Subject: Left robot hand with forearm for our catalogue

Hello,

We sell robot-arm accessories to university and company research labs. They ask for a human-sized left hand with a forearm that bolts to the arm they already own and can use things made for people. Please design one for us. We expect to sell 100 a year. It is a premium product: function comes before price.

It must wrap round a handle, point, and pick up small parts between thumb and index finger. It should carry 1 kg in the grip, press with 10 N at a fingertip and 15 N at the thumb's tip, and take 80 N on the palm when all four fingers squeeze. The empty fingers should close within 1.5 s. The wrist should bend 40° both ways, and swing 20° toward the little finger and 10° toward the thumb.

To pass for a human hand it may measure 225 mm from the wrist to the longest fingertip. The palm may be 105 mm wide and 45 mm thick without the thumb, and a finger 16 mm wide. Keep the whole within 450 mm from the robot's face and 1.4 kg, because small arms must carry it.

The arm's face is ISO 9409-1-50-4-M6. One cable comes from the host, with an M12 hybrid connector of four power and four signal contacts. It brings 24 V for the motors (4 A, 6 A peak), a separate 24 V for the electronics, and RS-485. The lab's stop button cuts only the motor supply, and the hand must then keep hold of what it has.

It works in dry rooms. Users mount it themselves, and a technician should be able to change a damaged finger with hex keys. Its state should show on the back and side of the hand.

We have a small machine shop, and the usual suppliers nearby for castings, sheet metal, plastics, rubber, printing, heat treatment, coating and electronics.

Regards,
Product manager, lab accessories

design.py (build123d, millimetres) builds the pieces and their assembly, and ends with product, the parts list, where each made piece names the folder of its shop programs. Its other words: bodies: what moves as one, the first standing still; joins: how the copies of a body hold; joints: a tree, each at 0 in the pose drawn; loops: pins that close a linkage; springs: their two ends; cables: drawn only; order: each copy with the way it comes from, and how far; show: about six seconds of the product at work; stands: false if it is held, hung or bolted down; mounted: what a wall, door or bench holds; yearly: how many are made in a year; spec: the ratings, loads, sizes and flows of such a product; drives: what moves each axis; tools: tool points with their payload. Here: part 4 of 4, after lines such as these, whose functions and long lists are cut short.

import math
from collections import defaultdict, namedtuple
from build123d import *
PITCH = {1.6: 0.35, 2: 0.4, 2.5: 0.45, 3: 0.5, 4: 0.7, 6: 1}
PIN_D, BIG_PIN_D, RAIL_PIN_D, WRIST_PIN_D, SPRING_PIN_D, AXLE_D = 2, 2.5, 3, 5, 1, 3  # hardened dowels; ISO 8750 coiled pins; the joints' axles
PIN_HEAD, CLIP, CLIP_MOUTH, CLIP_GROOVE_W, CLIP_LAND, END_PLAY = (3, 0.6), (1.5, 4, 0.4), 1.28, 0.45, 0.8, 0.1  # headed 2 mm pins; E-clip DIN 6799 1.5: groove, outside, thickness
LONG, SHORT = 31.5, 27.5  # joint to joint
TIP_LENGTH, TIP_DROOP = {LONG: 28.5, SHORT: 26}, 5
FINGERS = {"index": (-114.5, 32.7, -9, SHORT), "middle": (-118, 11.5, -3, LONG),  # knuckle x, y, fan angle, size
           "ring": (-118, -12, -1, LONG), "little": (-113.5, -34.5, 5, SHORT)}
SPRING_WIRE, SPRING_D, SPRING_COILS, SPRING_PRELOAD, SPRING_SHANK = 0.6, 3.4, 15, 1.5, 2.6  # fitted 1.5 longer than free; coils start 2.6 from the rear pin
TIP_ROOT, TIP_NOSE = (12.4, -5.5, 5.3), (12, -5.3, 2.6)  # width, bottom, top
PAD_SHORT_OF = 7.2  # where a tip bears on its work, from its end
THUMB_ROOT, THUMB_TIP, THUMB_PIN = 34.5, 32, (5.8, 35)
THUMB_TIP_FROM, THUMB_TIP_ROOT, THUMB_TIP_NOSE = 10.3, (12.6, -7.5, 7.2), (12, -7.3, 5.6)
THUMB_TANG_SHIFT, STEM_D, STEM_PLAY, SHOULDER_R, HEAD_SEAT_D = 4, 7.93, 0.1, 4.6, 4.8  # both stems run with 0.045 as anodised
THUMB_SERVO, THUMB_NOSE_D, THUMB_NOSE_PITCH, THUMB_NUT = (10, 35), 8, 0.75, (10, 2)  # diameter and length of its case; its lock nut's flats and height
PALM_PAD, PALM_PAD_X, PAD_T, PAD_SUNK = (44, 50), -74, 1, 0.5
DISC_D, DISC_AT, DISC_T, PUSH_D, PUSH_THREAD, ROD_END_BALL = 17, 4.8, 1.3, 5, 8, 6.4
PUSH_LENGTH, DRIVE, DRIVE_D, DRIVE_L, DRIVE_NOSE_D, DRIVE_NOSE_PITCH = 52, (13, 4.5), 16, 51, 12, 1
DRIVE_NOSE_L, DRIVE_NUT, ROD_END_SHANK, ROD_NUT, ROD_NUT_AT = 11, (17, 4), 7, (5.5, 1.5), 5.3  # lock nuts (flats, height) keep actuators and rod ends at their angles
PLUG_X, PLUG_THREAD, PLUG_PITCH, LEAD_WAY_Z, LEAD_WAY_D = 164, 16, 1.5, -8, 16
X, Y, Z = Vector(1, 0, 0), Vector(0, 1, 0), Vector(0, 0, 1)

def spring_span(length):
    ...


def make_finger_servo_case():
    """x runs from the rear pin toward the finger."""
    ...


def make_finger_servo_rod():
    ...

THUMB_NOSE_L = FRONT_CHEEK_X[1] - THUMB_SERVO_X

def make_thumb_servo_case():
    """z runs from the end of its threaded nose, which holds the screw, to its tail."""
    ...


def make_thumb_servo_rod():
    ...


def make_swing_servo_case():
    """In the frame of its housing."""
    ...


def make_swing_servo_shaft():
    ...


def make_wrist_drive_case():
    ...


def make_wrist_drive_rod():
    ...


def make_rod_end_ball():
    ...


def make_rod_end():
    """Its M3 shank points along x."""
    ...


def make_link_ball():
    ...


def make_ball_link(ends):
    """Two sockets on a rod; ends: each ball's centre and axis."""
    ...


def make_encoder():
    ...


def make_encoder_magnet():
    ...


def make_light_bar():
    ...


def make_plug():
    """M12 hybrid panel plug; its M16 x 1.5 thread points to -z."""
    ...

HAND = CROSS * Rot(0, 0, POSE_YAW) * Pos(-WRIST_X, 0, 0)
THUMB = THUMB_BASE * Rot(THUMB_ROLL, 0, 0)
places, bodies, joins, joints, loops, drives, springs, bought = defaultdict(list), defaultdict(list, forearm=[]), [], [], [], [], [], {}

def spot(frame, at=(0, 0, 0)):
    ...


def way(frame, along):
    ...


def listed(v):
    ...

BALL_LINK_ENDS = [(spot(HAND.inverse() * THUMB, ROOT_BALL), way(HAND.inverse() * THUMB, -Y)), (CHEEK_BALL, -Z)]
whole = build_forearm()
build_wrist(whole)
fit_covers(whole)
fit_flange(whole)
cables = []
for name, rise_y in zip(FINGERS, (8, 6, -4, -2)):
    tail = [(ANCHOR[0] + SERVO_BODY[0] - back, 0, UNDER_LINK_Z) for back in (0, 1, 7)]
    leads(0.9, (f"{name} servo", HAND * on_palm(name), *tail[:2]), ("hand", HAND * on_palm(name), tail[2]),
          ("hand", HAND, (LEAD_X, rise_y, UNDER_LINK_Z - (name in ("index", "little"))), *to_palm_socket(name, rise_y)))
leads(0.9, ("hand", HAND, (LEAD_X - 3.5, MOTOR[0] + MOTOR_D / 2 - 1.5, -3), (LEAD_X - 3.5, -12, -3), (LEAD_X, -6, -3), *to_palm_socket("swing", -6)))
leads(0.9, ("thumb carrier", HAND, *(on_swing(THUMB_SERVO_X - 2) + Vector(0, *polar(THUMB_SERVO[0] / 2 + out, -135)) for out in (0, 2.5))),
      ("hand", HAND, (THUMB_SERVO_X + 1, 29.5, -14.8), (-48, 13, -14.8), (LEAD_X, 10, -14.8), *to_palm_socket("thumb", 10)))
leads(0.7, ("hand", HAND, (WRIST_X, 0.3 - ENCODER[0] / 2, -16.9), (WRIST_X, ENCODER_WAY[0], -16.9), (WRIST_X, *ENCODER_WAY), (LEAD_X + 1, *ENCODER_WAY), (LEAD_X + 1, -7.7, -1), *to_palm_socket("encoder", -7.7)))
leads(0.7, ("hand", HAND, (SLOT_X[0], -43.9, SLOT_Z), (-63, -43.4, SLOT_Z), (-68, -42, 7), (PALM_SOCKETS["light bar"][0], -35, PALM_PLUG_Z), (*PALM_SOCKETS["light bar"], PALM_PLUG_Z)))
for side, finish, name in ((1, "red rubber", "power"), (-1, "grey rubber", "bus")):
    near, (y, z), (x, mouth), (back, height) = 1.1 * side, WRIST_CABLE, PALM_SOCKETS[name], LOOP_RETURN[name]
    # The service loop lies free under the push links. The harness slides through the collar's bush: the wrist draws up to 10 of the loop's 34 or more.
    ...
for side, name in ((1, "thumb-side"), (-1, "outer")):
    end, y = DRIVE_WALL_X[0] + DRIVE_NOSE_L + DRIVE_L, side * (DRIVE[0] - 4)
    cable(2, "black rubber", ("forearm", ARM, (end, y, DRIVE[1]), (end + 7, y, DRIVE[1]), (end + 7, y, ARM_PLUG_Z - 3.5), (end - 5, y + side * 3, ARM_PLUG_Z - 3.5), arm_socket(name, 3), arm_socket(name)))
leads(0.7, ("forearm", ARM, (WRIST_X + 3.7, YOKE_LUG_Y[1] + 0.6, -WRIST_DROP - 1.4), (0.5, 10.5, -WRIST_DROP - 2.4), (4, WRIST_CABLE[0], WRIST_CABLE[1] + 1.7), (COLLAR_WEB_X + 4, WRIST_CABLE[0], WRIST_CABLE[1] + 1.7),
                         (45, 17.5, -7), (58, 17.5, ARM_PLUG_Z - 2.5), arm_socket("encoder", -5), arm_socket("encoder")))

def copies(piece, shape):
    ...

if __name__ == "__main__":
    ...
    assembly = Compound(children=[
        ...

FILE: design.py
        *copies("Finger servo case", make_finger_servo_case()),  # Finger servo case
        *copies("Finger servo rod", make_finger_servo_rod()),  # Finger servo rod
        *copies("Thumb servo case", make_thumb_servo_case()),  # Thumb servo case
        *copies("Thumb servo rod", make_thumb_servo_rod()),  # Thumb servo rod
        *copies("Swing servo case", make_swing_servo_case()),  # Swing servo case
        *copies("Swing servo shaft", make_swing_servo_shaft()),  # Swing servo shaft
        *copies("Wrist drive case", make_wrist_drive_case()),  # Wrist drive case
        *copies("Wrist drive rod", make_wrist_drive_rod()),  # Wrist drive rod
        *copies("Rod end ball", make_rod_end_ball()),  # Rod end ball
        *copies("Rod end", make_rod_end()),  # Rod end
        *copies("Link ball", make_link_ball()),  # Link ball
        *copies("Ball link", make_ball_link(BALL_LINK_ENDS)),  # Ball link
        *copies("Encoder", make_encoder()),  # Encoder
        *copies("Encoder magnet", make_encoder_magnet()),  # Encoder magnet
        *copies("Light bar", make_light_bar()),  # Light bar
        *copies("Supply plug", make_plug()),  # Supply plug
    ])


def made(material, finish, *names):
    return {name: {"folder": name.lower().replace(" ", "_"), "material": material, "finish": finish} for name in names}


def unit(name, finish, **grams):
    return {piece.replace("_", " "): {"bought": name, "finish": finish, "grams": g} for piece, g in grams.items()}


def thread(d, pitch, start, end, male=True):
    return {"threads": [{"male": male, "d": d, "pitch": pitch, "from": start, "to": end}]}


def spring_name(length):
    inside_hooks = spring_span(length) + SPRING_PIN_D
    return f"extension spring with extended hooks, music wire {SPRING_WIRE}, outside {SPRING_D}, {SPRING_COILS} coils, 4 N/mm, initial tension 4 N, free length {inside_hooks - SPRING_PRELOAD:.1f}, fitted {inside_hooks:.1f}"


WHITE, BRIGHT, DARK, BLACK, BLUE = "#e6e6e4 paint", "aluminium", "#45464a anodised", "#18181a anodised", "#35b4f5 plastic"
pieces = {
    **made("PA12", WHITE, "Hand cover", "Palm shell", "Upper shell", "Lower shell", "Long root sleeve", "Short root sleeve", "Long middle sleeve", "Short middle sleeve", "Thumb sleeve"),
    **made("PA12", "white plastic", "Lead guide", "Palm bush", "Collar bush"),
    **made("resin", BLUE, "Ring window", "Oblong window", "Slot window"),
    **made("rubber NBR", "#e6e6e4 rubber", "Long tip", "Short tip", "Thumb tip"),
    **made("rubber NBR", "#b9b9b7 rubber", "Palm pad"),
    **made("aluminium 7075-T6", BRIGHT, "Long root frame", "Short root frame", "Long middle frame", "Short middle frame", "Tip frame", "Thumb tip frame", "Thumb plate", "Rear cheek", "Thumb hanger", "Swing crank", "Fork bar", "Lower lug"),
    **made("aluminium 7075-T6", DARK, "Finger base", "Thumb root frame", "Thumb knuckle", "Front cheek", "Yoke"),
    **made("aluminium 7075-T6", "#dededc paint", "Tongue"),
    **made("aluminium 6061-T6", BRIGHT, "Chassis", "Palm bulkhead", "Swing housing", "Wrist ring", "Rail", "Drive wall", "Arm flange"),
    **made("aluminium 6061-T6", DARK, "Collar"),
    **made("aluminium 6061-T6", BLACK, "Rear section"),
    **made("aluminium 5052-H32", BRIGHT, "Edge insert"),
    **made("stainless steel 303", "stainless steel", "Joint cap", "Knuckle cap", "Thumb cap", "Boss cap", "Access plug"),
    **made("alloy steel 42CrMo4", "blackened steel", "Axle", "Thumb axle", "Swing pin", "Ball pin", "Wrist cross"),
    **made("bearing steel 100Cr6", "steel", "Link pin", "Tip pin", "Middle pin", "Crank pin", "Anchor pin", "Thumb pin"),
    **made("stainless steel 303", "blackened steel", "Push link", "Dark knuckle cap"),
    **made("stainless spring steel 301", "stainless steel", "Long first link", "Short first link", "Long second link", "Short second link", "Thumb link"),
    **made("phosphor bronze", "bronze", "Swing link", "Crank link", "Joint bush", "Thumb bush", "Wrist bush", "Trunnion bush"),
    **made("FR4", "green", "Palm board", "Forearm board"),
    **unit("hardened steel diamond locating pin 3 x 10 with collar 4.5 x 1.5, shank ground 0.02 oversize, head 3 h6 with lands of 0.8", "steel", Diamond_pin=0.6),
    **unit("PTFE-lined plain bush 8x10x5", "steel", Boss_bush=1),
    **unit("PTFE-lined plain bush 4x5.5x4", "steel", Foot_bush=0.3),
    **unit(spring_name(LONG), "steel", Long_spring=0.35),
    **unit(spring_name(SHORT), "steel", Short_spring=0.34),
    **unit("panel nut M8x0.75, 10 across flats", "stainless steel", Thumb_servo_nut=0.6),
    **unit("lock nut M12x1, 17 across flats", "stainless steel", Drive_nut=4.3),
    **unit("nylon spacer 2.7x5x2", "white plastic", Board_spacer=0.03),
    **unit("nylon cable tie 1.8 mm", "black plastic", Board_tie=0.05, Stop_tie=0.05),
    **unit("linear servo actuator 12 mm, 24 V 0.3 A, 220 N at 3 mm/s, 12 mm/s without load, stroke 13, self-locking screw, RS-485", BLACK, Finger_servo_case=21, Finger_servo_rod=2),
    **unit("linear servo actuator 10 mm, 24 V 0.2 A, 130 N at 3 mm/s, 12 mm/s without load, stroke 15, self-locking screw, RS-485", BLACK, Thumb_servo_case=18, Thumb_servo_rod=3),
    **unit("servo actuator 17 mm, flat motor with four-stage planetary gear 800:1, 24 V 0.4 A, 1 N m, 15 rpm without load, 5 mm shaft with 4 mm square, RS-485", BLACK, Swing_servo_case=40, Swing_servo_shaft=1.9),
    **unit("linear actuator 16 mm, 24 V 1 A, 230 N, stroke 22, self-locking screw, potentiometer", BLACK, Wrist_drive_case=72, Wrist_drive_rod=13),
    **unit("high-angle rod end M3, bore 2.5 +0.03", "stainless steel", Rod_end=1, Rod_end_ball=0.9),
    **unit("double ball link, steel balls 6 mm with bore 3 +0.03, 600 N", "stainless steel", Ball_link=1, Link_ball=0.6),
    **unit("absolute magnetic kit encoder 8 mm, 3.3 V, PWM", "black plastic", Encoder=0.3, Encoder_magnet=0.05),
    **unit("blue LED light bar 21 x 4.4, 24 V 10 mA", BLUE, Light_bar=0.2),
    **unit("M12 hybrid panel plug, 4 power pins of 6 A and 4 signal pins, M16x1.5, with leads", "nickel", Supply_plug=16),
    "Standoff": {"bought": "STANDOFF M2.5x5"},
    "E-clip": {"bought": f"DIN6799 {CLIP[0]}", "finish": "blackened steel"},
    "Rod end nut": {"bought": "ISO4035 M3", "finish": "stainless steel"},
    **bought,
}
pieces["Cap screw M1.6x3"]["finish"] = "zinc steel"
pieces["Thumb servo case"] |= thread(THUMB_NOSE_D, THUMB_NOSE_PITCH, [0, 0, 0], [0, 0, THUMB_NOSE_L])
pieces["Thumb servo nut"] |= thread(THUMB_NOSE_D, THUMB_NOSE_PITCH, [0, 0, 0], [0, 0, THUMB_NUT[1]], male=False)
pieces["Wrist drive case"] |= thread(DRIVE_NOSE_D, DRIVE_NOSE_PITCH, [0, 0, 0], [0, 0, DRIVE_NOSE_L])
pieces["Drive nut"] |= thread(DRIVE_NOSE_D, DRIVE_NOSE_PITCH, [0, 0, 0], [0, 0, DRIVE_NUT[1]], male=False)
pieces["Rod end"] |= thread(3, PITCH[3], [DISC_AT, 0, 0], [DISC_AT + ROD_END_SHANK, 0, 0])
pieces["Supply plug"] |= thread(PLUG_THREAD, PLUG_PITCH, [0, 0, 0], [0, 0, -6])


def pose(pitch, yaw, fingers, swing, base, seconds=1):
    knuckles = {f"{name} knuckle": angle for name, angle in zip(FINGERS, fingers)}
    return {"move": {"wrist pitch": pitch, "wrist yaw": yaw, **knuckles, "thumb swing": swing, "thumb base": base}, "seconds": seconds}


product = {
    "name": "Dexterous robot hand with forearm",
    "yearly": 100,
    "pieces": pieces,
    "bodies": dict(bodies),
    "joins": joins,
    "joints": joints,
    "loops": loops,
    "drives": drives,
    "springs": springs,
    # Supply, from the host through the M12 plug: 24 V for the motors, 4 A rated and 6 A peak, which the host's stop button cuts; 24 V 0.3 A for the logic; RS-485.
    # Each board makes its own 3.3 V, 0.1 A. The forearm board fuses both rails, and the palm's branch at 3 A; a MOSFET guards the motors' rail against reverse polarity, a diode the logic's. Harness: a motor pair (2-way Pico-Lock), and logic supply with bus (5-way JST SH, which fits no servo socket).
    # Both RS-485 buses have SM712 TVS arrays at their sockets. The six servo sockets have one pin-out: fused 24 V, ground, A, B.
    # Wrist drives, limited to 1.4 A peak each: a DRV8870 bridge with shunt and a potentiometer input on the forearm board, one five-core lead each.
    # Finger, thumb and swing servos, 0.5 A peak each: own drivers and sensors; 24 V through a resettable 0.5 A fuse each and the servo bus from the palm board, a supply pair and a bus pair each.
    # Pitch encoder: forearm board; yaw encoder: palm board; a supply pair and a signal lead each. Light bar: palm board, two leads. The screws lock themselves; the thumb's swing has none, and still lacks its brake. No fan.
    "cables": cables,
    "tools": [{"on": "Palm pad-1", "at": listed(spot(HAND, (PALM_PAD_X, 0, -40))), "payload_kg": 1}],
    "order": whole.steps,
    "show": [
        pose(-35, 0, (10, 10, 10, 10), 85, 0, 1.4),  # reaches out
        pose(-35, 0, (48, 52, 52, 55), 85, 5, 0.8),  # wraps a handle
        pose(25, 0, (48, 52, 52, 55), 85, 5),  # swings it down
        pose(0, 18, (0, 80, 80, 76), 10, 38, 1.2),  # points
        pose(-10, -15, (66, 15, 10, 5), 74, 14, 1.2),  # key pinch: the thumb's pad on the flank of the index tip
        pose(0, 0, (0, 0, 0, 0), 0, 0, 1.2),
    ],
    "stands": False,
    "mounted": ["Arm flange-1"],
    "spec": {
        "grams": 1200,
        "volts": 24,
        "mates": [["Arm flange-1", "PCD 50"]],
        "loads": [  # a fingertip, the thumb, and the four fingers' full grip on the palm
            {"on": "Long tip-1", "newtons": 10, "way": listed(way(HAND, Z)), "at": listed(spot(places["Long tip"][0], (TIP_LENGTH[LONG] - PAD_SHORT_OF, 0, TIP_NOSE[1])))},
            {"on": "Thumb tip-1", "newtons": 15, "way": listed(way(THUMB, Z)), "at": listed(spot(places["Thumb tip"][0], (THUMB_TIP - PAD_SHORT_OF - THUMB_TANG_SHIFT / 2, 0, THUMB_TIP_NOSE[1])))},
            {"on": "Palm shell-1", "newtons": 80, "way": listed(way(HAND, Z)), "at": listed(spot(places["Palm pad"][0]))},
        ],
    },
}
